**Manifold base slice for a modular valve terminal**

**Who needs it and why**
- Machine builders group pneumatic valves in one row to save tubing and wiring.
- We need a base slice that carries two valves. Identical slices stack into a row between a supply plate and an end plate, both to be drawn later to suit.

**What it must do**
- Pass supply air, exhaust, pilot air and coil signals along the row, with no tubes or wires to fit between slices.
- Work anywhere in the row without settings: up to 32 coils, 24 V DC, 1.6 W each, two per valve.
- Let a slice be added or removed with a hand key, opening only its own joints.

**Targets**
- Length up to 160 mm, height up to 75 mm, mass up to 500 g.
- 10 bar working, 15 bar proof, in every air path; some users feed pressure through the exhausts.
- At least 450 L/min through the base alone (6 bar in, 1 bar drop).
- -5 to +50 °C; filtered air, dry or oiled. Water spray must not reach live parts. Metal housings earthed.

**Must fit**
- ISO 15407-2 size 18 valves at 19 mm pitch, also across joints. Working pattern, to be compared with the standard before tooling: ports 3-2-1-4-5 in 7 mm steps, pilot ports 20 mm either side of port 1, two M3 screws 12.5 mm apart, and a plug 50 mm from port 1 with four 1 mm pins on a 3.4 mm square.
- Four 1/8-27 NPT working ports, all at one end.
- An optional angled port plate on two M5 screws, 32 mm apart.
- 35 mm rail, EN 60715.

**Business**
- 30,000 a year; works cost up to €25 without valves.
- The maker is a mid-sized pneumatics firm with machining, sheet metal, moulding and electronics assembly. Its regular suppliers cover castings, extrusions, forgings, turned parts, stampings, rubber, plating and sealing of porous metal.

**Design reasoning**

**What the brief asks for in numbers**

Two valves at 19 mm pitch make each slice 38 mm wide. Any duct may hold 10 bar, and the exhausts are no exception. With 32 coils at 1.6 W and 24 V, the common supply carries 32 × 1.6 / 24 = 2.1 A. Four coils a slice means up to eight slices in a row.

**Getting air past air**

1. **Galleries run across the slice.** Supply, two exhausts, two pilot ducts and a dry wiring tunnel pass from one joining face to the other, so stacking the slices connects them. The valves' ports 1, 3 and 5 open down into the galleries.

2. **Outputs run in side grooves.** Ports 2 and 4 must get round the supply gallery to reach the end. Drillings would need several straight holes and a plug at each turn. Instead, curved grooves about 15 mm deep are cast in the two sides, one pair for each valve, with a 5 mm web between them. The seal plates in the joints close them, which saves separate covers and serves the cost aim.

3. **Ports stand two by two.** Four in one row would have 38 / 4 = 9.5 mm each, less than the 10.2 mm mouth of a 1/8 NPT thread. They stand at 19 mm sideways and 23 mm in height. A 5.2 mm bore from each crosses the front exhaust gallery inside a 9 mm high bridge and meets its groove.

4. **Flow is set by the small passages.** An oval of 6.5 × 3.5 mm has 20 mm², and a port bore 21 mm². Port 5 goes down beside its gallery through three overlapping 3.4 mm drillings, with about 18.9 mm² at the narrowest. I estimate 620 L/min through the base, to be tested.

5. **The wiring tunnel stands behind the galleries.** The carrier, board and valve sockets need 2.5 + 2.4 + 1.6 + 0.8 + 10.3 = 17.6 mm of height. Under a 65 mm air section they would make 82.6 mm, over the 75 allowed.

**One casting for the body**

6. **Die-cast aluminium A380.** A solid block of 142 × 38 × 65 mm weighs 0.95 kg, so milling from bar would turn about half of it into chips to meet 500 g. An extrusion would give the through galleries, but the narrow output grooves would still have to be milled 15 mm deep. Zinc casts well but has about 2.4 times the density, and the body alone would pass 500 g. At 30,000 a year a die pays for itself.

7. **The die opens across the width.** Ducts are cored from both sides with 1° draft. Slides form the ends, top and underside. The top and both joining faces carry 0.5 mm of stock for milling. Three stays, reaching 8 mm to each side of the core parting, tie the exhaust walls together. I estimate up to 60 MPa in the casting at 10 bar, and so 90 at 15 bar, against a yield of 160, to be proved by test. A contractor impregnates the casting and leak-tests it.

**A joint that opens one slice at a time**

8. **Screws from slice to slice.** Tie rods through the row would be simple, but adding a slice would mean new rods and opening every joint. Here four M5 × 14 screws lie in pockets in the ends, pass a 5 mm flange and engage 14 - 5 = 9 mm of thread in the neighbour. Each pocket is 21.5 mm long, so the 19 mm screw drops straight in.

9. **Clamping force.** The beads enclose about 4,000 mm² of air ducts: 4 kN at 10 bar. At 3 Nm an M5 screw pulls about 3 / (0.2 × 0.005) = 3 kN, so four give 12 kN.

10. **One seal for every opening.** Loose O-rings would not close the output grooves. A plate of glass-filled polyamide carries one network of nitrile rubber, which stands oiled air. Metal faces meet and leave 2.4 mm for the seal. The free rubber is 2.85 mm over both beads, so each 1 mm bead is squeezed 0.225 mm, or 22.5%. Eight lugs hook into the exhaust galleries and help to hold the plate's narrow strips against pressure there.

**Signals without settings**

11. **Board to board.** A loom would have to be fitted by hand and differ with position. Instead each slice has the same FR4 board, with gold fingers at one edge and a slotted connector at the other. Each slice uses the innermost coil lines; the others step inward by one way for the next slice. Fifty contacts serve 32 coil lines and leave 18 for common, earth and auxiliaries.

12. **Contacts on both faces.** Fifty ways in one row at 2 mm would take 100 mm and stretch the body to about 190 mm. Two rows of 25 take half of that.

13. **Pins lead, contacts follow.** Three cast pins stand 4.2 mm out of the joining face, with 0.6 mm chamfers. The board's tongue enters the next connector over the last 3.6 mm, once the pins' tips have entered. The board's carrier floats 0.2 mm each way so that the plugs can line up.

14. **Earth.** A toothed bronze blade on the board bites into a milled land in the tunnel's roof with about 3 N. It needs no screw or wire.

**How each piece is made**

- Body: die-cast, tumbled, milled, drilled and tapped, then impregnated and leak-tested outside.
- Seal plate: injection moulded in PA66+PA6I/X-GF50, a partly aromatic polyamide; the rubber is pressed and cured onto it, keyed through holes.
- Board carrier, link housing and valve sockets: injection moulded in flame-retardant PBT-GF30.
- Link contacts, socket forks and earth spring: stamped from phosphor bronze strip. The contacts are gold-plated over nickel, the earth spring is tinned.
- Linking board: etched, plated and routed FR4, with bevelled gold fingers.
- Bought: four M5 × 14 socket screws, packed loose.

**Order of assembly**

1. Press 50 contacts into the link housing and four forks into each valve socket.
2. Fit the earth spring, link connector and sockets to the board and solder them.
3. Set the board on its carrier and heat-stake the four pegs.
4. Slide this unit into the tunnel from the seal side until the carrier snaps.
5. Push the seal plate over the pins; rubber rings grip their collars.
6. Test for leaks and continuity between clamp plates, then pack with the screws.

**Check against the brief**

- Valve pitch 19 mm, slice pitch 38 mm: met.
- Length 142 mm of 160, height 65 mm of 75: met.
- Mass about 390 g without the screws, which add about 15 g, against 500 g: met.
- Flow of 450 L/min: to be tested; estimate 620.
- 10 and 15 bar: to be tested. At 15 bar the seal plate's corners could reach 180 MPa against about 220. The joint has 12 kN against 6 kN at proof, but the beads push too, hand tightening scatters, and the port-end screws carry the larger share. The load on those screws has to be worked out before release.
- 32 coils, any position: not met yet, as the model's board has no tracks. Eight slices of four coils and the stepped lines allow for it. It has to be worked out how the lines step past the holes for sockets and pegs, and how much copper the common needs for 2.1 A; then it must be tested.
- Opening only a slice's own joints: met, as each joint has its own four screws. The screws are started by hand and turned with a ball-ended key held at an angle, so the terminal is best laid flat.
- Temperature, oiled air, water spray and earth contact: to be tested. The blade's earth track isn't in the model yet.
- Working ports and port plate: met, with four 1/8-27 NPT threads at one end and two M5 threads 32 mm apart.
- Rail: the recess, 35.6 mm wide at its roof, fits over it, but nothing in the slice clamps it. The end plates must do that.
- Valve pattern: follows the brief, but hole places and plug pins must still be compared with the standard.
- €25: not costed; the pieces, machining and assembly must still be priced. Cast ducts, covers built into the seal plate and one board for all positions serve it.

**Weak spots I accept or must watch**

- Walls are 1.9 mm round the port bores and 1.5 mm between the supply oval and the valve screws. One valve screw has only about 0.7 mm of metal beside its drilling, towards the seal recess, and 0.45 mm outside its thread. The pull this stands must be calculated; if it is too little, the boss there must grow.
- With 10 bar in an exhaust and no friction at the beads, I estimate 70 to 90 MPa in the seal plate's window corners. At 15 bar that would scale to 105 to 135. PA6-GF30 has a strength of about 110, so a strip could break and be blown out of the joint. The plate is therefore of a stronger, dearer plastic, a partly aromatic polyamide with 50% glass and about 220 MPa. It is also stiffer, so the strips lean less on their lugs and the corners may carry more: with a third more, 135 × 4/3 = 180 MPa. The 220 is for a short load at room temperature. Whether the plastic bears a steady 90 × 4/3 = 120 MPa at 50 °C is not shown; its creep data must settle that, or the strips need wider sections. The proof test must load each exhaust alone.
- The four screw seats are square to the screws and have no draft, which the slides must tolerate. The caster has yet to be asked; if they can't, the seats need draft and milling.

design.py (build123d, millimetres) builds the pieces and their assembly, and ends with product, the parts list, where each made piece names the folder of its shop programs. Its other words: joins: how the copies of a body hold; flexible: thin and springy; order: each copy with the way it comes from, and how far; set: formed after fitting; part_of: the larger machine; in_place: wound, tied or threaded where it sits; yearly: how many are made in a year; spec: the ratings, loads, sizes and flows of such a product.

FILE: design.py
"""Stackable manifold sub-base for two 18 mm plug-in valves."""
from functools import cache
from math import copysign, cos, radians, sin, tan

from build123d import *


# Body: x from the port end, y from the seal side, z from the feet
LENGTH, HEIGHT, VALVE_PITCH = 142, 65, 19
WIDTH = 2 * VALVE_PITCH
MID_Y, MID_Z = WIDTH / 2, HEIGHT / 2
VALVE_YS = [MID_Y - VALVE_PITCH / 2, MID_Y + VALVE_PITCH / 2]
WALL, DRAFT, STOCK, RECESS, DRILL_POINT = 3, 1, 0.5, 2.4, 140
FRONT, BACK = -STOCK, WIDTH + STOCK
AIR_PARTING, TUNNEL_PARTING = (RECESS + BACK) / 2, 10
BELLY, RAIL_Z, RAIL_X, RAIL_W = 1.5, 4, 68.7, 35.6  # recess for a 35 mm rail, EN 60715
UNDERSIDE = [(0, 0), (4.5, 0), (5.5, BELLY), (RAIL_X, BELLY), (RAIL_X + 0.5, RAIL_Z), (RAIL_X + RAIL_W + 0.5, RAIL_Z),
             (RAIL_X + RAIL_W + 1, BELLY), (110, BELLY), (112, RAIL_Z), (130.5, RAIL_Z), (131, BELLY), (135.5, BELLY), (137.5, 0), (LENGTH, 0)]
SOLE, SOLE_Y = [(0, 0), (13, 0), (14, RAIL_Z), (0, RAIL_Z)], 7  # the feet widen under the screw pockets

# Valve faces: the port order and pitch of ISO 15407-2, size 18; the places of the holes may differ from the standard's
VALVE_X, OVAL, PILOT_SLOT = 50, (6.5, 3.5), (8, 2)
OVALS = [(-14, 2, 14.8), (-7, -2, 8.5), (0, 0, 14.8), (7, -2, 8.5), (14, 2, 14.8)]  # ports 3, 2, 1, 4, 5: x, y, depth
PILOT_SLOTS = [(-20, 2, 6), (20, 2, 9)]  # ports 12, 14
VALVE_SCREWS = [(0, -6.25), (0, 6.25)]
CODING_AT, CODING_D, CODING_DEPTH = (17, -6.25), 3.2, 4
THROAT_D, THROAT_DEPTH = 3.4, 16.5  # three overlapping flat-bottomed throats carry port 5 down beside its gallery
THROATS = [(OVALS[-1][0], OVALS[-1][1] + end * (OVAL[0] - OVAL[1]) / 2) for end in (-1, 1, 0)]
PLUG_AT, PLUG_D, KEY_D, KEY_AT, KEY_ANGLE = (50, 3.25), 9, 3, 5.2, 225
LABEL_HOLE = [(12, 3.7), (15, 3.7), (15, 8), (13.3, 8), (12, 6.5)]  # y from the middle
LABEL_DEPTH = 2.5

# Threads: diameter, pitch, tap drill, thread depth, drill depth
M3, M5, M5_BLIND = (3, 0.5, 2.5, 6.8, 7.8), (5, 0.8, 4.2, 13, 14), (5, 0.8, 4.2, 10, 15.5)
NPT, NPT_TAPER = (10.2, 0.941, 8.73, 9.3, 15.5), 1 / 16  # 1/8-27 NPT, ASME B1.20.1; the diameter is that at the mouth, the drill 11/32 inch
SCREW_BOSS, SCREW_BOSS_Y = (4.7, 18), 1.3  # backs the nearest valve screw, behind the seal plate
COUNTERSINK = 0.15

# Port end
PORT_ZS = [MID_Z - 11.5, MID_Z + 11.5]
PORTS = [(y, z) for y in VALVE_YS for z in PORT_ZS]
PLATE_HOLES = [(MID_Y, MID_Z - 16), (MID_Y, MID_Z + 16)]
FIELD, FIELD_PITCH, FIELD_DEPTH, PRY_NOTCH = (3.5, 4.5), 16, 0.3, (4, 5)
BRIDGE_D = 9  # thinned so that it freezes sooner
BORE_D, BORE_DEPTH = 5.2, 37.5

# Joint to the next slice; its four screws, DIN 912 M5 x 14, go in when the terminal is built; their threads run through to the pockets
CORNER_X, CORNER_Z, CLEARANCE_D, FLANGE = 6.5, 6, 5.8, 5
CORNERS = [(x, z) for x in (CORNER_X, LENGTH - CORNER_X) for z in (CORNER_Z, HEIGHT - CORNER_Z)]
POCKET = [(FRONT, 1.8, 4.8, 2.6, 1.5), (11, 2.6, 4.9, 4.5, 2.3), (11.5, 11.8, 4.9, 4.6, 4.3)]  # y, depth, half mouth, half floor, radius
PINS = [(9.5, MID_Z), (133.5, MID_Z), (124, 58.5)]
PIN_D, PIN_LENGTH, PIN_CHAMFER, COLLAR_D, COLLAR_Y, POST_AT, POST_D = 3.8, 4.2, 0.6, 5, 0.25, (124.3, 11), 5.2
POST_WEB, POST_WEB_AT = (9, 7), (127.3, 9)
NEST_R, NESTS = 2.1, [(5.8, 7), (-8, -11)]  # the rear pins of the next slice nest in opposite corners of two pockets
SLIT_AT, SLIT_W, SLIT_END = (130.5, 34.2), 3, 8
CORING_H, WAIST = (4.5, 5.2), 0.75  # the pocket between the ports; two ribs in it take the front pin of the next slice
CORING = [(-7, CORING_H[0]), (-WAIST, CORING_H[0]), (-WAIST, NEST_R), (WAIST, NEST_R), (WAIST, CORING_H[1]), (6.2, CORING_H[1])]
SAVERS = [((4.4, 4.6), 2, (13.7, 11.2)), ((5, 4.1), 1.8, (75.5, 61.7))]  # size, radius, place: they core two heavy corners
TOP_POCKET, TOP_POCKET_DEPTH = [(69.2, 59.5), (78, 59.5), (80.8, 63.9), (69.2, 63.9)], 5.5

# Centre lines of the duct walls, which the seal beads follow: (x, z) or (x, z, corner radius)
BEND_R = 2.5
X_PORT, X_FRONT, X_NECK, X_BOWL, X_MID, X_STEP, X_TUNNEL, X_PILOT, X_SUMP, X_REAR = 17, 34.2, 37.3, 56, 63, 66.3, 73, 92.5, 106.7, 138.7
Z_LOW, Z_RAIL, Z_SWEEP, Z_BOWL, Z_SUMP, Z_ARCH, Z_ROOF, Z_PILOT, Z_TOP = 3.1, 5.7, 13, 20, 23.3, 46.3, 52, 58.3, 62.3
X_TAB = (46.3, 53.7)
NOSE = [(8.8, Z_ARCH), (8.8, 51.7), (12.7, 55.2), (12.7, Z_TOP, 3.5)]
ARCH = [(X_PORT, Z_ARCH), (21.5, 53.5, 9), (X_NECK, 55.5)]
JOG = [(X_NECK, 47.5), (X_FRONT, 45.5)]
SHOULDER = [(X_TAB[0], Z_ROOF), (44.5, 50), (44.5, 42.5), (38.5, 36.5), (X_FRONT, 36.5)]
BOWL = [(X_FRONT, 26), (38.3, 26), (44.3, Z_BOWL, 5), (X_BOWL, Z_BOWL, 6), (X_BOWL, 50), (X_TAB[1], Z_ROOF)]
SWEEP = [(X_MID, 20, 9), (56, Z_SWEEP, 9), (X_FRONT, Z_SWEEP)]
SPUR = (X_STEP, 14.5)
SUMP = [(X_TUNNEL, Z_ROOF), (X_TUNNEL, 28.5, 4), (78, Z_SUMP, 4), (X_SUMP, Z_SUMP), (X_SUMP, Z_RAIL)]
RAMP = [(81, Z_PILOT), (83.5, Z_TOP)]
PILOT_END = [(X_PILOT, Z_TOP), (X_PILOT, Z_ROOF)]
TAIL = [(128.6, Z_TOP), (128.6, 52.6, 6), (X_REAR, 52.6), (X_REAR, 13), (129.3, 13, 4.7), (129.3, Z_RAIL)]
SUPPLY_1 = [*SHOULDER, *BOWL]
OUTPUT_2 = [(X_NECK, Z_TOP), (X_TAB[0], Z_TOP), *SHOULDER, *JOG[::-1]]
EXHAUST_3 = [(X_PORT, Z_LOW), *ARCH, *JOG, *SWEEP[:0:-1], (62, 19), SPUR, (X_STEP, Z_LOW)]
OUTPUT_4 = [*SWEEP, *BOWL, (X_TAB[1], Z_TOP), (X_MID, Z_TOP)]
EXHAUST_5 = [(X_MID, Z_ROOF), *SUMP, (X_STEP, Z_RAIL), SPUR, (X_MID, 18)]
PILOT_12 = [*NOSE, (X_NECK, Z_TOP), *ARCH[::-1]]
PILOT_14 = [(X_MID, Z_ROOF), (X_MID, Z_PILOT), *RAMP, *PILOT_END]
WIRING = [*TAIL, *SUMP[::-1], *PILOT_END[::-1]]
GALLERIES = [SUPPLY_1, EXHAUST_3, EXHAUST_5]
CELLS = [*GALLERIES, OUTPUT_2, OUTPUT_4, PILOT_12, PILOT_14, WIRING]
RIM = [*NOSE, (X_TAB[0], Z_TOP), (X_TAB[0], Z_ROOF, 1.5), (X_TAB[1], Z_ROOF, 1.5), (X_TAB[1], Z_TOP), (X_MID, Z_TOP), (X_MID, Z_PILOT, 1.2),
       *RAMP, *TAIL, (X_STEP, Z_RAIL, 1), (X_STEP, Z_LOW, 1.5), (X_PORT, Z_LOW), (X_PORT, Z_ARCH, 1.5)]

# Cast ducts that stand back from their beads to leave a wall round the ovals and a ledge under the sides and lower end of the plate's covers
SET_BACK, COVER_INSET, LEDGE, LAND_W, GROOVE_R, GROOVE_CORNER, Z_GROOVE = 1, 1, 0.6, 2.2, 0.8, 2.8, 60.2
GROOVE_2 = [(X_NECK + SET_BACK, 48), (X_NECK + SET_BACK, Z_GROOVE), (X_TAB[0], Z_GROOVE), *SHOULDER, JOG[1]]
GROOVE_4 = [*SWEEP, *BOWL, (X_TAB[1], Z_GROOVE), (X_MID - SET_BACK, Z_GROOVE), (X_MID - SET_BACK, 49), (X_MID, 45.5)]
DUCT_12 = [(10, 50.8), *NOSE[2:], (33.7, Z_TOP), (33.7, 55.1), (21.5, 53.5, 4), (18.7, 50.8)]
DUCT_14 = [(X_STEP, Z_ROOF), (X_STEP, Z_PILOT), *RAMP, *PILOT_END]
RISE = (WALL - LAND_W) / 2  # galleries 1 and 5 reach further up, so that their ovals always break through
DUCT_1 = [(X_TAB[0], Z_ROOF + RISE), *SUPPLY_1[1:-1], (X_TAB[1], Z_ROOF + RISE)]
DUCT_5 = [(X_MID, 44), (X_MID - RISE, 47), (X_MID - RISE, Z_ROOF + RISE, 2.2), (X_TUNNEL, Z_ROOF + RISE), *EXHAUST_5[2:]]
WEB = 5  # between the grooves of the two valves
STAY_L, STAYS = 16, [((WALL, 10), (42, 8)), ((WALL, 18), (87, 14.5)), ((10, WALL), (68, 30))]  # tie the exhaust walls against pressure
TUNNEL = [(74.5, 29, 2.5), (78.7, 24.8, 2.5), (108.2, 24.8, 4), (108.2, 7.7), (128.2, 7.7), (128.2, 14.1, 5), (137.2, 14.1), (137.2, 28),
          (130.5, 28), (130.5, 38.5), (133.6, 40), (133.6, 47), (137.2, 47), (137.2, 51), (128, 51), (124.5, 54.7), (120.3, 54.7, 2.5), (120.3, 60.5),
          (94, 60.5), (94, 50.5, 4), (77.4, 50.5), (77.4, 38.5), (74.5, 38.5)]

# Seal plate
PLATE_T, BUTTON_H, PLATE_PLAY = 1.8, 0.25, 0.25
BEAD_W, BEAD_H, BEAD_R, BEAD_WEB, BEAD_KEY_D, LIP = 1.4, 1, 0.5, 0.85, 1.1, 0.9
GRIP_D, GRIP_BORE = 6.6, 4.6  # rubber rings behind the plate grip the pin collars
EDGE = BEAD_W / 2 + LIP
PLATE_TOP, NOTCH_Z = 63.8, 57.4
PLATE = [(1.6, 13), (12.7, 13, 6.5), (12.7, BELLY, 1.5), (RAIL_X, BELLY), (RAIL_X + 0.5, RAIL_Z), (130.9, RAIL_Z), (130.9, 11.4, 5),
         (X_REAR + EDGE, 11.4, 3), (X_REAR + EDGE, 54.2, 3.5), (130.2, 54.2, 5), (130.2, PLATE_TOP, 4), (80.5, PLATE_TOP), (78, Z_PILOT + EDGE, 2),
         (X_MID + EDGE, Z_PILOT + EDGE), (X_MID + EDGE, PLATE_TOP), (X_TAB[1] - EDGE, PLATE_TOP), (X_TAB[1] - EDGE, NOTCH_Z), (X_TAB[0] + EDGE, NOTCH_Z),
         (X_TAB[0] + EDGE, PLATE_TOP), (11.1, PLATE_TOP, 4.5), (11.1, 56, 2.5), (7, 53, 1.5), (7, 51.5), (1.6, 51.5)]
PILOT_WINDOW = [*NOSE, (35, Z_TOP), (35, 55.3), *ARCH[1::-1]]
WIRING_WINDOW = [(78.8, 25.7), (109, 25.7, 4), (109, 8), (127.7, 8), (127.7, 43.2), (132.2, 43.2), (132.2, 49.9), (78.8, 49.9)]
BUTTON_D, EAR_D, BUTTON_OFFSET = 2.8, 5.8, 2.3
LUG_KEYS = [(X_FRONT, 21, 180), (26, Z_LOW, 90), (46.5, Z_LOW, 90), (X_MID, 22, 0), (72, Z_RAIL, 90), (92.5, Z_RAIL, 90), (81, Z_SUMP, -90)]
KEYS = [*LUG_KEYS, (X_PORT, 42, 180), (X_PORT, 19.5, 180), (X_FRONT, 43.5, 180), (41.5, 39.5, -45), (54.6, 21.9, 135), (X_BOWL, 43.5, 180), (39.8, 24.5, 45),
        (41.8, Z_TOP, -90), (VALVE_X, Z_ROOF, 90), (58.4, Z_TOP, -90), (X_MID, 42.5, 0), (102.5, Z_SUMP, -90), (X_TUNNEL, 40.5, 0)]  # x, z, way to its button
PLAIN_KEYS = [*[(x, Z_TOP) for x in (18, 30, 87, 107, 119)], *[(X_REAR, z) for z in (18, 28, 40)], (NOSE[0][0], 49.5), (28, 54.3), (X_PORT, 29),
              (47, Z_SWEEP), (60, Z_LOW), (72, Z_PILOT), (82, Z_ROOF), (TAIL[0][0], 59), (122, Z_RAIL)]  # keys without a button
BUTTONS = [(x + BUTTON_OFFSET * cos(radians(a)), z + BUTTON_OFFSET * sin(radians(a))) for x, z, a in KEYS]
LUG_D, LUG_H, LUG_PLAY = 3, 1.8, 0.15  # they hook inside the exhaust galleries, so that pressure can't push the plate's strips out
LUG_OFFSET = WALL / 2 + LUG_PLAY + LUG_D / 2
LUGS = [(x + LUG_OFFSET * cos(radians(a)), z + LUG_OFFSET * sin(radians(a))) for x, z, a in LUG_KEYS] + [(X_SUMP - LUG_OFFSET, Z_SUMP - LUG_OFFSET)]
FEED_TABS, FEED_TAB_D = [(15.4, 12.7), (63.2, 15.5), (94, 60.7), (108.2, 7.2), (137.1, 49.5)], 2.6
COVER_TOP, PIN_PAD_D, PLATE_HOLE_Z, PLATE_HOLE_D = 57.3, 9, 24, 4
PLATE_RIBS, PLATE_RIB, CROSS_RIB = [(76.3, 46.7), (76.3, 29), (135.7, 46.7)], (3.5, 1), (3, 1)
DIMPLES, DIMPLE_D = [(42.3, 53.3), (59, 53.3)], 1.4
SPOTS, SPOT_D, PANEL_INSET, PANEL_TOP, PANEL_DEPTH = [(5.7, MID_Z - 14), (5.7, MID_Z + 14)], 2.4, 1.9, 49, 0.15

# Link connector: 2 x 25 ways
LINK_X, LINK_Z, LINK_FRONT, LINK, LINK_DEPTH = 105.5, 46.5, -2.5, (52.4, 5.8), 10
WAYS, WAY_PITCH, MOUTH, MOUTH_DEPTH, MOUTH_CHAMFER = 25, 2, (50.6, 1.9), 6.5, (0.5, 0.3)
CHAMBER, LINK_LIP, PLASTIC_DRAFT = (1.2, 4.1), 0.5, 0.5
CHEEK, CHEEK_L = (1, 3), 3  # two cheeks centre the housing on its board
WAY_XS = [(i - (WAYS - 1) / 2) * WAY_PITCH for i in range(WAYS)]
BARB_L, BARB_BITE = 1.2, 0.07
BARB = [(0, 0), (0, BARB_L / 3), (BARB_BITE, BARB_L / 3), (0, BARB_L)]  # a tooth on each edge of a contact's shank bites into its housing
CONTACT_W, CONTACT_T, CONTACT_R, SHANK_W = 0.9, 0.3, 0.9, 1.45
CONTACT_LEGS, CONTACT_BENDS = [7.5, 1.7, 0.3], [-15, 55]  # the next slice's board lifts each leaf by 0.4, for 0.7 N
CONTACT_TAIL, TAIL_GAP, FLARE, FLARE_ANGLE = 1.4, 1.8, 0.3, 25  # the flared solder tails straddle the thickest board
CONTACT_SHANK = [(SHANK_W / 2 + x, CONTACT_TAIL + y) for x, y in BARB]

# Linking board, from the middle of its front edge
LINK_STROKE = PIN_LENGTH - PIN_CHAMFER  # its tongue meets the next connector only after the locating pins have entered
BOARD_Y = LINK_FRONT + LINK_DEPTH
BOARD_W, BOARD_L, BOARD_T, FRONT_CHAMFER, TONGUE_CHAMFER = 50.2, WIDTH - LINK_DEPTH + LINK_STROKE, 1.6, 0.5, 0.8
BEVEL, BEVEL_ANGLE = 0.6, 30
BOARD_EDGE = [(BOARD_W / 2 - FRONT_CHAMFER, 0), (BOARD_W / 2, FRONT_CHAMFER), (BOARD_W / 2, BOARD_L - TONGUE_CHAMFER), (BOARD_W / 2 - TONGUE_CHAMFER, BOARD_L)]
SOCKETS = [(VALVE_X + PLUG_AT[0] - LINK_X, y + PLUG_AT[1] - BOARD_Y) for y in VALVE_YS]
PEGS, PEG_D, PEG_HOLE_D, PEG_HEAD = [(x, y) for x in (-20, 20) for y in (6.5, 22.5)], 1.5, 1.65, (2.8, 0.8)

# Earth spring: a blade that stands on two legs; its tooth bites into a milled land in the tunnel's roof
EARTH_AT, EARTH_T, EARTH_R, EARTH_BAR, EARTH_LEG, EARTH_SPAN, EARTH_HOLE_D = (23.5, 4), 0.6, 0.15, 0.7, 2.6, 22, 1.1
EARTH_HOLES = [(EARTH_AT[0], EARTH_AT[1] + y) for y in (0, EARTH_SPAN)]
EARTH_Z, EARTH_LAND, EARTH_LAND_DEPTH, EARTH_PRESS = 51.2, (6.5, 5), 14.5, 0.7  # the roof presses the tooth down so far, with 3 N
EARTH_LAND_AT = (LINK_X + EARTH_AT[0], EARTH_Z - EARTH_LAND[1] / 2)
EARTH_TOOTH = EARTH_Z + EARTH_PRESS - LINK_Z - BOARD_T / 2
EARTH_ARM, EARTH_H = 16, 2.7
EARTH_BLADE = [(EARTH_SPAN + 1, 0), (EARTH_SPAN + 1, 1), (EARTH_ARM + 2, EARTH_H), (2.7, EARTH_H), (0, EARTH_TOOTH), (-1, EARTH_H), (-1, 2.1),
               (EARTH_ARM, 2 * EARTH_BAR, 0.3), (EARTH_ARM, EARTH_BAR, 0.3), (-1, EARTH_BAR), (-1, 0)]

# Valve socket: four poles for 1 mm pins; its feet keep the contacts clear of the board's tracks
SOCKET, SOCKET_H, SOCKET_LID, FOOT, FOOT_H = (8, 6.8), 10.3, 1.3, (0.8, 4), 0.8
POLE_PITCH, CAVITY, ENTRY_D, FUNNEL_D, LEAD_HOLE_D = 3.4, (2.5, 1.4), 1.2, 2.8, 0.9
POLES = [(i * POLE_PITCH / 2, j * POLE_PITCH / 2) for i in (1, -1) for j in (1, -1)]
FORK_W, FORK_T = 2.7, 0.4
FORK = [(0.3, -2.6 - FOOT_H), (0.3, 0), *[(FORK_W / 2 + x, y) for x, y in BARB], (1.05, BARB_L), (0.95, 8.6), (0.6, 8.6), (0.38, 7.9), (0.55, 7.2), (0.5, 1.9), (0.25, 1.6)]

# Board carrier, and its guide slot in the tunnel
TRAY_W, TRAY_L, TRAY_T, TRAY_NOSE, STANDOFF, BOSS_D, RIB, RIB_PITCH = 58.8, 26.5, 2.5, 0.6, 2.4, 3, (3, 1.2), 10
EAR, CATCH, CATCH_Y, CATCH_RAMP, ARM_W, ARM_L, ARM_GAP = 2, 1.3, 17.5, 3, 1.5, 15, 1.8
FLOAT = 0.2  # each way, so that the board's plugs can line up
GUIDE_W, RELIEF_W, GUIDE_H = TRAY_W + 2 * FLOAT, 61.9, 3  # where the two cores meet
GUIDE_Z = LINK_Z - BOARD_T / 2 - STANDOFF - TRAY_T + GUIDE_H / 2


def side(y):
    """Sketch plane (x, z) across the body."""
    return Plane.XZ.offset(-y)


def on_valves(*places):
    """Places of one valve face, on both faces."""
    return [(VALVE_X + p[0], y + p[1]) for y in VALVE_YS for p in places]


def both_sides(half):
    """The right half of an outline, and its mirror image."""
    return half + [(-x, y) for x, y in half[::-1]]


def outline(corners, inset=0, radius=BEND_R):
    """A polygon with round corners, set in from its lines."""
    with BuildSketch() as sketch:
        with BuildLine():
            FilletPolyline([c[:2] for c in corners], radius=[(*c, radius)[2] for c in corners], close=True)
        make_face()
        if inset:
            offset(amount=-inset)
    return sketch.sketch


def rounded(size, radius, at):
    with BuildSketch() as sketch, Locations(at):
        RectangleRounded(*size, radius)
    return sketch.sketch


def drafted(shape, start, end, angle=DRAFT, tip=0):
    """An outline (x, z) drawn across the body; it narrows from y = start to y = end."""
    with BuildPart() as prism:
        extrude(side(start) * shape, end - start, dir=(0, 1, 0))
        draft(prism.faces().filter_by(Plane.XZ, reverse=True), Plane((0, start, 0), z_dir=(0, end - start, 0)), angle)
        if tip:
            fillet(prism.edges().group_by(Axis.Y)[-1 if end > start else 0], tip)
    return prism.part


def make_bridge():
    """Carries a row of ports across the front exhaust gallery."""
    r = BRIDGE_D / 2
    half = [(VALVE_YS[0] - r, r, r - 0.5), (AIR_PARTING, r + 0.2, 5), (VALVE_YS[1] + r, r, r - 0.5)]
    with BuildPart() as bridge:
        extrude(Plane.YZ * outline(half + [(y, -z, c) for y, z, c in half[::-1]]), BORE_DEPTH)
    return bridge.part


def make_ducts(face_y):
    """The rooms that are cored from the side at face_y."""
    way = 1 if face_y < MID_Y else -1
    guide_end, flare = (BOARD_Y + FLOAT, 2 * DRAFT) if way > 0 else (BOARD_Y + CATCH_Y - FLOAT, DRAFT / 2)
    with BuildPart() as ducts:
        add(drafted(rounded((RELIEF_W, GUIDE_H), 0.4, (LINK_X, GUIDE_Z)), TUNNEL_PARTING, face_y, -flare))
        split(bisect_by=side(guide_end), keep=Keep.TOP if way > 0 else Keep.BOTTOM)
        add(drafted(rounded((GUIDE_W, GUIDE_H), FLOAT, (LINK_X, GUIDE_Z)), TUNNEL_PARTING, face_y, -flare))
        add(drafted(outline(TUNNEL, radius=1.2), face_y, TUNNEL_PARTING))
        add([drafted(outline(duct, WALL / 2), face_y, AIR_PARTING) for duct in (DUCT_1, EXHAUST_3, DUCT_5)])
        with Locations([(0, 0, z) for z in PORT_ZS]):
            add(make_bridge(), mode=Mode.SUBTRACT)
        add([drafted(rounded(size, 1.2, at), AIR_PARTING, AIR_PARTING - way * STAY_L / 2, tip=GROOVE_R) for size, at in STAYS], mode=Mode.SUBTRACT)
        add([drafted(outline(duct, WALL / 2), face_y, AIR_PARTING) for duct in (DUCT_12, DUCT_14)])
        add([drafted(outline(groove, COVER_INSET + LEDGE, GROOVE_CORNER), face_y, AIR_PARTING - way * WEB / 2, tip=GROOVE_R) for groove in (GROOVE_2, GROOVE_4)])
        add([drafted(rounded(*saver), face_y, AIR_PARTING) for saver in SAVERS])
    return ducts.part


def make_pin_sockets():
    """Take the pins of the next slice and core the heavy places."""
    with BuildPart() as sockets:
        add(drafted(Pos(*PINS[0]) * outline(CORING + [(x, -z) for x, z in CORING[::-1]], radius=0.65), BACK, RECESS + WALL))
        for (x, z), (w, h) in zip(PINS[1:], NESTS):
            centre = (x + w / 2 - copysign(NEST_R, w), z + h / 2 - copysign(NEST_R, h))
            add(drafted(rounded((abs(w), abs(h)), NEST_R, centre), BACK, SLIT_END))
        add(drafted(rounded((2 * SLIT_W, SLIT_W), 0.8, SLIT_AT), BACK, SLIT_END))
    return sockets.part


def make_end_pockets():
    """Room for the four joining screws, on square seats, and for a ball-ended key, and two sunk fields between the ports."""
    planes = [side(row[0]) for row in POCKET] + [side(WIDTH - FLANGE)]
    with BuildPart() as pockets:
        for plane, (_, depth, mouth, floor, r) in zip(planes, POCKET + POCKET[-1:]):
            with BuildSketch(plane) as section:
                with Locations((0, CORNER_Z)):
                    Polygon((-1, -mouth), (depth, -floor), (depth, floor), (-1, mouth), align=None)
                fillet(section.vertices().group_by(Axis.X)[-1], r)
        loft(ruled=True)
        mirror(about=Plane.XY.offset(MID_Z))
        mirror(about=Plane.YZ.offset(LENGTH / 2))
        with BuildSketch(Plane.YZ), Locations((MID_Y, MID_Z)), GridLocations(0, FIELD_PITCH, 1, 2):
            RectangleRounded(*FIELD, 0.4)
        extrude(amount=FIELD_DEPTH)
    return pockets.part


def make_top_holes():
    """The keyed plug holes and the holes for a label clip."""
    top = Plane.XY.offset(HEIGHT + STOCK)
    with BuildPart() as holes:
        with BuildSketch(top), Locations((0, MID_Y)):
            add(outline(LABEL_HOLE, radius=0.5))
        extrude(amount=-LABEL_DEPTH - STOCK, taper=3 * DRAFT)
        mirror(about=side(MID_Y))
        with BuildSketch(top), Locations(on_valves(PLUG_AT)):
            Circle(PLUG_D / 2)
            with PolarLocations(KEY_AT, 1, KEY_ANGLE):
                Circle(KEY_D / 2, mode=Mode.SUBTRACT)
        extrude(amount=-2 * WALL, taper=2 * DRAFT)
    return holes.part


def make_recess():
    """The seal plate's seat: open at the bottom, with a notch to prise the plate out."""
    with BuildPart() as recess:
        add(drafted(outline([*PLATE[:2], (PLATE[2][0], -2), (PLATE[5][0], -2), *PLATE[6:]], -PLATE_PLAY, 0.5), FRONT, RECESS))
        add(drafted(rounded(PRY_NOTCH, 0.3, (0, MID_Z)), FRONT, RECESS))
        add(drafted(outline(TOP_POCKET, radius=0.5), FRONT, TOP_POCKET_DEPTH))
        add(drafted(rounded(SCREW_BOSS, 1.5, (VALVE_X, HEIGHT)), RECESS, SCREW_BOSS_Y), mode=Mode.SUBTRACT)
    return recess.part


def make_pin(d, length, taper):
    shank = length - PIN_CHAMFER
    r = d / 2 - shank * tan(radians(taper))
    with BuildPart() as pin:
        with BuildSketch(Plane.XZ):
            Polygon((0, 0), (d / 2, 0), (r, shank), (r - PIN_CHAMFER, length), (0, length), align=None)
        revolve()
    return pin.part


def make_pins():
    """Three locating pins on collars that hold the seal plate, and the post on its web, which stands free in the next slice's tunnel."""
    with BuildPart() as pins:
        with BuildSketch(side(RECESS)), Locations(PINS):
            Circle(COLLAR_D / 2)
        extrude(amount=RECESS - COLLAR_Y)
        chamfer(pins.edges().group_by(Axis.Y)[0], 0.4)
        for places, y, d, taper in ((PINS, COLLAR_Y, PIN_D, 1.5 * DRAFT), ([POST_AT], TUNNEL_PARTING, POST_D, 3 * DRAFT)):
            with Locations(side(y)), Locations(places):
                add(make_pin(d, y + PIN_LENGTH, taper))
        add(drafted(rounded(POST_WEB, 1.5, POST_WEB_AT), TUNNEL_PARTING, TUNNEL_PARTING - WALL, 2 * DRAFT))
    return pins.part


def make_envelope():
    """The outside of the casting, with stock on the top and both sides."""
    with BuildPart() as envelope:
        with BuildSketch(side(BACK)):
            Polygon(*SOLE, align=None)
        extrude(amount=BACK - SOLE_Y)
        mirror(about=Plane.YZ.offset(LENGTH / 2))
        with BuildSketch(side(BACK)):
            Polygon(*UNDERSIDE, (LENGTH, HEIGHT + STOCK), (0, HEIGHT + STOCK), align=None)
        extrude(amount=BACK - FRONT)
    return envelope.part


def drill_tip(d):
    return d / 2 / tan(radians(DRILL_POINT / 2))


def make_drilling(d, depth):
    with BuildPart() as drilling:
        with BuildSketch(Plane.XZ):
            Polygon((0, 0), (0, -depth - drill_tip(d)), (d / 2, -depth), (d / 2, 0), align=None)
        revolve()
    return drilling.part


def make_tapping(thread, taper):
    """A drilled, countersunk and tapped hole; the taper is on the diameter."""
    d, _, core, deep, drilled = thread
    with BuildPart() as tapping:
        with BuildSketch(Plane.XZ):
            Polygon((0, 0), (0, -deep), ((d - taper * deep) / 2, -deep), (d / 2, -COUNTERSINK), (d / 2 + COUNTERSINK, 0), align=None)
        revolve()
        add(make_drilling(core, drilled))
    return tapping.part


def make_machining():
    """All that is milled, drilled and tapped."""
    top, port_end = Plane.XY.offset(HEIGHT), Plane.ZY
    ports, plate_holes = [p[::-1] for p in PORTS], [p[::-1] for p in PLATE_HOLES]
    with BuildPart() as cuts:
        for size, openings in ((OVAL, OVALS), (PILOT_SLOT, PILOT_SLOTS)):
            for opening in openings:
                with BuildSketch(top), Locations(on_valves(opening)):
                    SlotOverall(*size, rotation=90)
                extrude(amount=-opening[2])
        with BuildSketch(top), Locations(on_valves(*THROATS)):
            Circle(THROAT_D / 2)
        extrude(amount=-THROAT_DEPTH)
        with BuildSketch(side(WIDTH)), Locations(CORNERS):
            Circle(CLEARANCE_D / 2)
        extrude(amount=FLANGE + 1)
        with BuildSketch(side(RECESS)), Locations(EARTH_LAND_AT):
            SlotOverall(*EARTH_LAND)
        extrude(amount=RECESS - EARTH_LAND_DEPTH)
        for plane, places, d, depth in ((top, on_valves(CODING_AT), CODING_D, CODING_DEPTH), (port_end, ports, BORE_D, BORE_DEPTH)):
            with Locations(plane), Locations(places):
                add(make_drilling(d, depth))
        for plane, places, thread, taper in ((top, on_valves(*VALVE_SCREWS), M3, 0), (side(0), CORNERS, M5, 0),
                                             (port_end, plate_holes, M5_BLIND, 0), (port_end, ports, NPT, NPT_TAPER)):
            with Locations(plane), Locations(places):
                add(make_tapping(thread, taper))
    return cuts.part


def make_body():
    with BuildPart() as body:
        add(make_envelope())
        split(bisect_by=Plane.XY.offset(HEIGHT), keep=Keep.BOTTOM)
        split(bisect_by=side(WIDTH))
        split(bisect_by=side(0), keep=Keep.BOTTOM)
        for room in (make_end_pockets(), make_top_holes(), make_recess(), make_pin_sockets(), make_ducts(RECESS), make_ducts(BACK), make_machining()):
            add(room, mode=Mode.SUBTRACT)
        add(make_pins())
    return body.part


@cache
def make_seal_bead():
    """One network on each face of the plate, joined through its key holes."""
    with BuildPart() as bead:
        with BuildSketch(Plane.XY.offset(BEAD_WEB / 2)):
            add(outline(RIM, -BEAD_W / 2))
            for cell in CELLS:
                add(outline(cell, BEAD_W / 2), mode=Mode.SUBTRACT)
        extrude(amount=BEAD_H)
        fillet(bead.edges().group_by(Axis.Z)[-1], BEAD_R)
        mirror(about=Plane.XY)
        with Locations([key[:2] for key in KEYS + PLAIN_KEYS]):
            Cylinder(BEAD_KEY_D / 2, BEAD_WEB)
        with Locations(FEED_TABS):
            Cylinder(FEED_TAB_D / 2, PLATE_T)
        with BuildSketch():  # grip rings, each fed from the nearest bead
            for (x, z), bead_x in zip(PINS, (X_PORT, X_REAR)):
                with Locations((x, z)):
                    Rectangle(bead_x - BEAD_R - x, BEAD_W, align=(Align.MIN, Align.CENTER))
            with Locations(PINS):
                Circle(GRIP_D / 2)
                Circle(GRIP_BORE / 2, mode=Mode.SUBTRACT)
        extrude(amount=-PLATE_T / 2)
    return bead.part


def make_seal_plate():
    with BuildPart() as plate:
        with BuildSketch():
            add(outline(PLATE, radius=0.5))
            for cell in (*GALLERIES, PILOT_WINDOW, PILOT_14):
                add(outline(cell, EDGE), mode=Mode.SUBTRACT)
            add(outline(WIRING_WINDOW, radius=0.5), mode=Mode.SUBTRACT)
            with Locations(BUTTONS):
                Circle(EAR_D / 2)
            with Locations(FEED_TABS):
                Circle(FEED_TAB_D / 2 + LIP)
        extrude(amount=PLATE_T / 2, both=True)
        with Locations(BUTTONS):  # they limit the squeeze
            Cylinder(BUTTON_D / 2, PLATE_T + 2 * BUTTON_H)
        with BuildSketch(Plane.XY.offset(-PLATE_T / 2)), Locations(LUGS):
            Circle(LUG_D / 2)
        extrude(amount=-LUG_H)
        chamfer(plate.edges().group_by(Axis.Z)[0], 0.5)
        with BuildSketch():  # covers of the output grooves; their rims bear on the ledge of either slice
            add([outline(cell, COVER_INSET) for cell in (OUTPUT_2, OUTPUT_4)])
            split(bisect_by=side(COVER_TOP))
        extrude(amount=PLATE_T / 2 + BUTTON_H, both=True)
        with BuildSketch(Plane.XY.offset(PLATE_T / 2)):  # pads round the pins, ribs
            for (x, z), bead_x in zip(PINS, (X_PORT, X_REAR)):
                r, end = PIN_PAD_D / 2, bead_x - BEAD_W
                add(outline([(x - r, z - r, r - 0.1), (end, z - r), (end, z + r), (x - r, z + r, r - 0.1)], radius=0.5))
            with Locations(PLATE_RIBS):
                SlotOverall(*PLATE_RIB)
            with Locations(PLATE_RIBS[0]):
                SlotOverall(*CROSS_RIB, rotation=90)
        extrude(amount=BUTTON_H)
        with BuildSketch(Plane.XY.offset(PLATE_T / 2)), Locations(DIMPLES):
            Circle(DIMPLE_D / 2)
        extrude(amount=BUTTON_H, mode=Mode.SUBTRACT)
        with BuildSketch(Plane.XY.offset(PLATE_T / 2 + BUTTON_H)):  # sunk panel of the long cover
            add(outline(OUTPUT_4, PANEL_INSET))
            split(bisect_by=side(PANEL_TOP))
        with BuildSketch(Plane.XY.offset(PLATE_T / 2)), Locations(SPOTS):  # ejector spots
            Circle(SPOT_D / 2)
        extrude(amount=-PANEL_DEPTH, mode=Mode.SUBTRACT)
        with BuildSketch():  # room for the screw boss
            add(rounded(SCREW_BOSS, 1.5, (VALVE_X, HEIGHT)))
            offset(amount=PLATE_PLAY)
        extrude(amount=-PLATE_T, mode=Mode.SUBTRACT)
        with Locations(PINS):
            Hole(COLLAR_D / 2 + PLATE_PLAY)
        with Locations([(x + 0.5, PLATE_HOLE_Z) for x, _ in PINS[:2]]):
            Hole(PLATE_HOLE_D / 2)
        add(make_seal_bead(), mode=Mode.SUBTRACT)
    return plate.part


def make_chambers():
    """One chamber for each pair of link contacts, open to the rear"""
    with BuildPart() as chambers:
        with BuildSketch(), GridLocations(WAY_PITCH, 0, WAYS, 1):
            Rectangle(*CHAMBER)
        extrude(amount=LINK_DEPTH - LINK_LIP, taper=PLASTIC_DRAFT)
        with BuildSketch(), GridLocations(WAY_PITCH, TAIL_GAP + CONTACT_T, WAYS, 2):  # grooves for the shanks
            Rectangle(SHANK_W, CONTACT_T)
        extrude(amount=BARB_L)
    return chambers.part


def make_link_housing():
    with BuildPart() as housing:
        with BuildSketch():
            RectangleRounded(*LINK, 0.4)
        extrude(amount=LINK_DEPTH, taper=PLASTIC_DRAFT)
        with BuildSketch(Plane.XY.offset(LINK_DEPTH)):
            Rectangle(*MOUTH)
        extrude(amount=-MOUTH_DEPTH, taper=PLASTIC_DRAFT, mode=Mode.SUBTRACT)
        with BuildSketch(Plane.XY.offset(LINK_DEPTH).rotated((180, 0, 0))):
            Rectangle(MOUTH[0] + 2 * MOUTH_CHAMFER[0], MOUTH[1] + 2 * MOUTH_CHAMFER[1])
        extrude(amount=sum(MOUTH_CHAMFER), taper=45, mode=Mode.SUBTRACT)
        with BuildSketch(), GridLocations(LINK[0] - CHEEK[0], 0, 2, 1):
            Rectangle(*CHEEK)
        extrude(amount=-CHEEK_L, taper=2 * PLASTIC_DRAFT)
        add(make_chambers(), mode=Mode.SUBTRACT)
    return housing.part


def make_link_contact():
    """Flared tail, barbed shank and spring leaf, along y on z = 0; positive bends turn up."""
    r = CONTACT_R + CONTACT_T / 2
    with BuildPart() as contact:
        with BuildSketch(Plane.YZ):
            with BuildLine():
                leg, heading = Line((0, CONTACT_T / 2), (CONTACT_LEGS[0], CONTACT_T / 2)), 0
                PolarLine(JernArc(leg @ 0, (-1, 0), r, -FLARE_ANGLE) @ 1, FLARE, 180 - FLARE_ANGLE)
                for angle, length in zip(CONTACT_BENDS, CONTACT_LEGS[1:]):
                    heading += angle
                    leg = PolarLine(JernArc(leg @ 1, leg % 1, r, angle) @ 1, length, heading)
            trace(line_width=CONTACT_T)
        extrude(amount=CONTACT_W / 2, both=True)
        with BuildSketch():
            Polygon(*both_sides(CONTACT_SHANK), align=None)
        extrude(amount=CONTACT_T)
    return contact.part


def earth_outline():
    """The blade with its two legs."""
    w = EARTH_BAR / 2
    return [(x + dx, y) for x in (0, EARTH_SPAN) for dx, y in ((-w, 0), (-w, -EARTH_LEG), (w, -EARTH_LEG), (w, 0))] + EARTH_BLADE


def make_earth_spring():
    with BuildPart() as spring:
        extrude(outline(earth_outline(), radius=EARTH_R), EARTH_T / 2, both=True)
    return spring.part


def make_cavities():
    """One cavity for each socket contact"""
    with BuildPart() as cavities:
        with BuildSketch(), Locations(POLES):
            Rectangle(*CAVITY)
        extrude(amount=SOCKET_H - SOCKET_LID, taper=PLASTIC_DRAFT)
        with BuildSketch(), Locations(POLES):  # grooves for the shanks
            Rectangle(FORK_W, FORK_T)
        extrude(amount=BARB_L)
    return cavities.part


def make_valve_socket():
    with BuildPart() as socket:
        with BuildSketch():
            RectangleRounded(*SOCKET, 1)
        extrude(amount=SOCKET_H, taper=PLASTIC_DRAFT)
        with BuildSketch(), GridLocations(SOCKET[0] - FOOT[0], 0, 2, 1):
            Rectangle(*FOOT)
        extrude(amount=-FOOT_H, taper=2 * PLASTIC_DRAFT)
        add(make_cavities(), mode=Mode.SUBTRACT)
        with Locations((0, 0, SOCKET_H)), Locations(POLES):
            CounterSinkHole(ENTRY_D / 2, FUNNEL_D / 2, SOCKET_LID, 90)
    return socket.part


def make_socket_contact():
    with BuildPart() as fork:
        with BuildSketch():
            Polygon(*both_sides(FORK), align=None)
        extrude(amount=FORK_T / 2, both=True)
    return fork.part


def make_linking_board():
    with BuildPart() as board:
        with BuildSketch():
            Polygon(*both_sides(BOARD_EDGE), align=None)
            with Locations(PEGS):
                Circle(PEG_HOLE_D / 2, mode=Mode.SUBTRACT)
            with Locations(EARTH_HOLES):
                Circle(EARTH_HOLE_D / 2, mode=Mode.SUBTRACT)
            with Locations(SOCKETS), Locations(POLES):
                Circle(LEAD_HOLE_D / 2, mode=Mode.SUBTRACT)
        extrude(amount=BOARD_T)
        with BuildSketch(Plane.YZ), Locations((BOARD_L, BOARD_T / 2)):
            for z in (-BOARD_T / 2, BOARD_T / 2):
                Polygon((-BEVEL, z), (0, z), (0, z - copysign(BEVEL * tan(radians(BEVEL_ANGLE)), z)), align=None)
        extrude(amount=BOARD_W / 2, both=True, mode=Mode.SUBTRACT)
    return board.part


def make_board_carrier(staked=True):
    """Slides in the guide slot until its ears stop and its two arms snap; z = 0 is the board's underside"""
    edge, low = TRAY_W / 2, (Align.CENTER, Align.CENTER, Align.MIN)
    arm, root, tip = edge - ARM_W, CATCH_Y - ARM_L, CATCH_Y + CATCH_RAMP
    half = [(edge + CATCH, -EAR), (edge + CATCH, 0), (edge, 0), (edge, CATCH_Y), (edge + CATCH, CATCH_Y), (edge + CATCH, CATCH_Y + 0.5),
            (edge - 0.3, tip), (arm, tip), (arm, root), (arm - ARM_GAP, root), (arm - ARM_GAP, tip + ARM_GAP), (edge, tip + ARM_GAP),
            (edge, TRAY_L - 1), (edge - 1, TRAY_L)]
    waist, nose = TUNNEL_PARTING - BOARD_Y, TRAY_L - TRAY_NOSE
    thick = TRAY_T + (nose - waist) * tan(radians(DRAFT / 2))
    with BuildPart() as tray:
        with BuildSketch(Plane.XY.offset(-STANDOFF)) as shape:
            Polygon(*both_sides(half), align=None)
            fillet([v for v in shape.vertices() if abs(v.Y - root) < 0.1], 0.7)
        extrude(amount=-2 * TRAY_T)
        with BuildSketch(Plane.YZ), Locations((0, -STANDOFF)):  # it lies level on the guide's drafted floor; its nose is bevelled
            Polygon((-EAR, 0), (-EAR, -TRAY_T), (waist, -TRAY_T), (nose, -thick), (TRAY_L, TRAY_NOSE - thick), (TRAY_L, -TRAY_NOSE), (nose, 0), align=None)
        extrude(amount=TRAY_W, both=True, mode=Mode.INTERSECT)
        with BuildSketch():
            with Locations(PEGS):
                Circle(BOSS_D / 2)
            with Locations(SOCKETS), GridLocations(RIB_PITCH, 0, 2, 1):  # ribs take the push of the valve plugs
                SlotOverall(*RIB, rotation=90)
        extrude(amount=-STANDOFF)
        with Locations(PEGS):
            Cylinder(PEG_D / 2, BOARD_T, align=low)
        head_d = PEG_HEAD[0] if staked else PEG_D
        with Locations((0, 0, BOARD_T)), Locations(PEGS):
            Cylinder(head_d / 2, PEG_HEAD[1] * (PEG_HEAD[0] / head_d) ** 2, align=low)
    return tray.part


if __name__ == "__main__":
    seal = Location((0, RECESS / 2, 0), (90, 0, 0))  # seated, with its inner bead squeezed
    board = Location((LINK_X, BOARD_Y, LINK_Z - BOARD_T / 2))
    link = Location((LINK_X, BOARD_Y, LINK_Z))
    ways = [link * Pos(x, CONTACT_TAIL) * Rot(0, flip, 180) * Pos(Z=TAIL_GAP / 2) for flip in (0, 180) for x in WAY_XS]
    sockets = [board * Pos(x, y, BOARD_T + FOOT_H) for x, y in SOCKETS]
    link_contact, valve_socket, socket_contact = make_link_contact(), make_valve_socket(), make_socket_contact()
    assembly = Compound(children=[
        Location() * make_body(),  # Body-1
        seal * make_seal_plate(),  # Seal plate-1
        seal * make_seal_bead(),  # Seal bead-1
        board * make_linking_board(),  # Linking board-1
        board * make_board_carrier(),  # Board carrier-1
        board * Location((*EARTH_AT, BOARD_T), (90, 90, 0)) * make_earth_spring(),  # Earth spring-1
        link * Rot(90, 0, 0) * make_link_housing(),  # Link housing-1
        *[place * link_contact for place in ways],  # Link contact
        *[place * valve_socket for place in sockets],  # Valve socket
        *[place * Location((x, y, 0), (90, 0, 0)) * socket_contact for place in sockets for x, y in POLES],  # Socket contact
    ])

BAR, VOLTS, COIL_WATTS = 10, 24, 1.6
DUCT_ENDS, CLEAR_BORE = [(25, 9), (1, PORT_ZS[1]), (VALVE_X, MID_Z), (1, PORT_ZS[0]), (95, 15)], 3  # where each oval leads: x, z
LINK_CONTACTS = [f"Link contact-{i + 1}" for i in range(2 * WAYS)]
FORKS = {f"Valve socket-{s + 1}": [f"Socket contact-{len(POLES) * s + i + 1}" for i in range(len(POLES))] for s in range(len(SOCKETS))}
product = {
    "name": "Valve terminal manifold sub-base",
    "yearly": 30000,
    "part_of": "pneumatic valve terminal",
    "pieces": {
        "Body": {"folder": "body", "material": "aluminium A380", "finish": "aluminium"},  # vacuum impregnated and leak-tested by a contractor
        "Seal plate": {"folder": "seal_plate", "material": "PA66+PA6I/X-GF50", "finish": "#3c3c3e plastic"},
        "Seal bead": {"folder": "seal_bead", "material": "rubber NBR", "finish": "black rubber"},
        "Linking board": {"folder": "linking_board", "material": "FR4", "finish": "green plastic"},  # solder mask, with gold fingers
        "Board carrier": {"folder": "board_carrier", "material": "PBT-GF30 V0", "finish": "black plastic", "set": True},
        "Earth spring": {"folder": "earth_spring", "material": "phosphor bronze", "finish": "tin", "flexible": True},
        "Link housing": {"folder": "link_housing", "material": "PBT-GF30 V0", "finish": "#e8e8e4 plastic"},
        "Link contact": {"folder": "link_contact", "material": "phosphor bronze", "finish": "gold", "flexible": True},
        "Valve socket": {"folder": "valve_socket", "material": "PBT-GF30 V0", "finish": "black plastic"},
        "Socket contact": {"folder": "socket_contact", "material": "phosphor bronze", "finish": "gold", "flexible": True},
    },
    "joins": [
        ["Seal bead-1", "Seal plate-1", "overmould"], ["Seal bead-1", "Body-1", "press"],  # by its three grip rings
        ["Board carrier-1", "Linking board-1", "stake"], ["Board carrier-1", "Body-1", "snap"], ["Earth spring-1", "Linking board-1", "solder"],
        *[[c, "Link housing-1", "press"] for c in LINK_CONTACTS],  # all contacts hold by their barbs
        *[[c, socket, "press"] for socket, forks in FORKS.items() for c in forks],
        *[[c, "Linking board-1", "solder"] for c in sum(FORKS.values(), LINK_CONTACTS)],
    ],
    "order": [
        {"group": "link", "steps": [{"put": ["Link housing-1"]}, {"put": LINK_CONTACTS, "from": [0, 1, 0], "travel": 12}]},
        *[{"group": socket.lower(), "steps": [{"put": [socket]}, {"put": forks, "from": [0, 0, -1], "travel": 12}]} for socket, forks in FORKS.items()],
        {"group": "module", "steps": [
            {"put": ["Linking board-1"]},
            {"put": ["Earth spring-1"], "from": [0, 0, 1], "travel": 10},
            {"put": ["@link"], "from": [0, -1, 0], "travel": 10},
            *[{"put": ["@" + socket.lower()], "from": [0, 0, 1], "travel": 15} for socket in FORKS],
            {"put": ["Board carrier-1"], "from": [0, 0, -1], "travel": 12}]},
        {"group": "seal", "steps": [{"put": ["Seal plate-1"]}, {"put": ["Seal bead-1"], "in_place": "poured"}]},  # pressed and cured on it
        {"put": ["Body-1"]},
        {"put": ["@module"], "path": [[0, 0, 0.25], [0, -50, 0]]},
        {"put": ["@seal"], "from": [0, -1, 0], "travel": 15},
    ],
    "spec": {
        "size": [LENGTH, None, HEIGHT], "volts": VOLTS, "watts": 4 * COIL_WATTS,  # what the four valve coils draw through it
        "grams": 420,
        "mates": [["Body-1", "NPT 1/8"], ["Body-1", "M5"], ["Body-1", "M3"], ["Body-1", "ISO 15407-2 size 18"]],
        "loads": [{"in": "Body-1", "bar": BAR}],
        "flows": [{"of": "air", "bar": BAR, "in": [VALVE_X + dx, y + dy, HEIGHT - 1], "out": [x, y, z], "bore": CLEAR_BORE}
                  for y in VALVE_YS for (dx, dy, _), (x, z) in zip(OVALS, DUCT_ENDS)],
    },
}
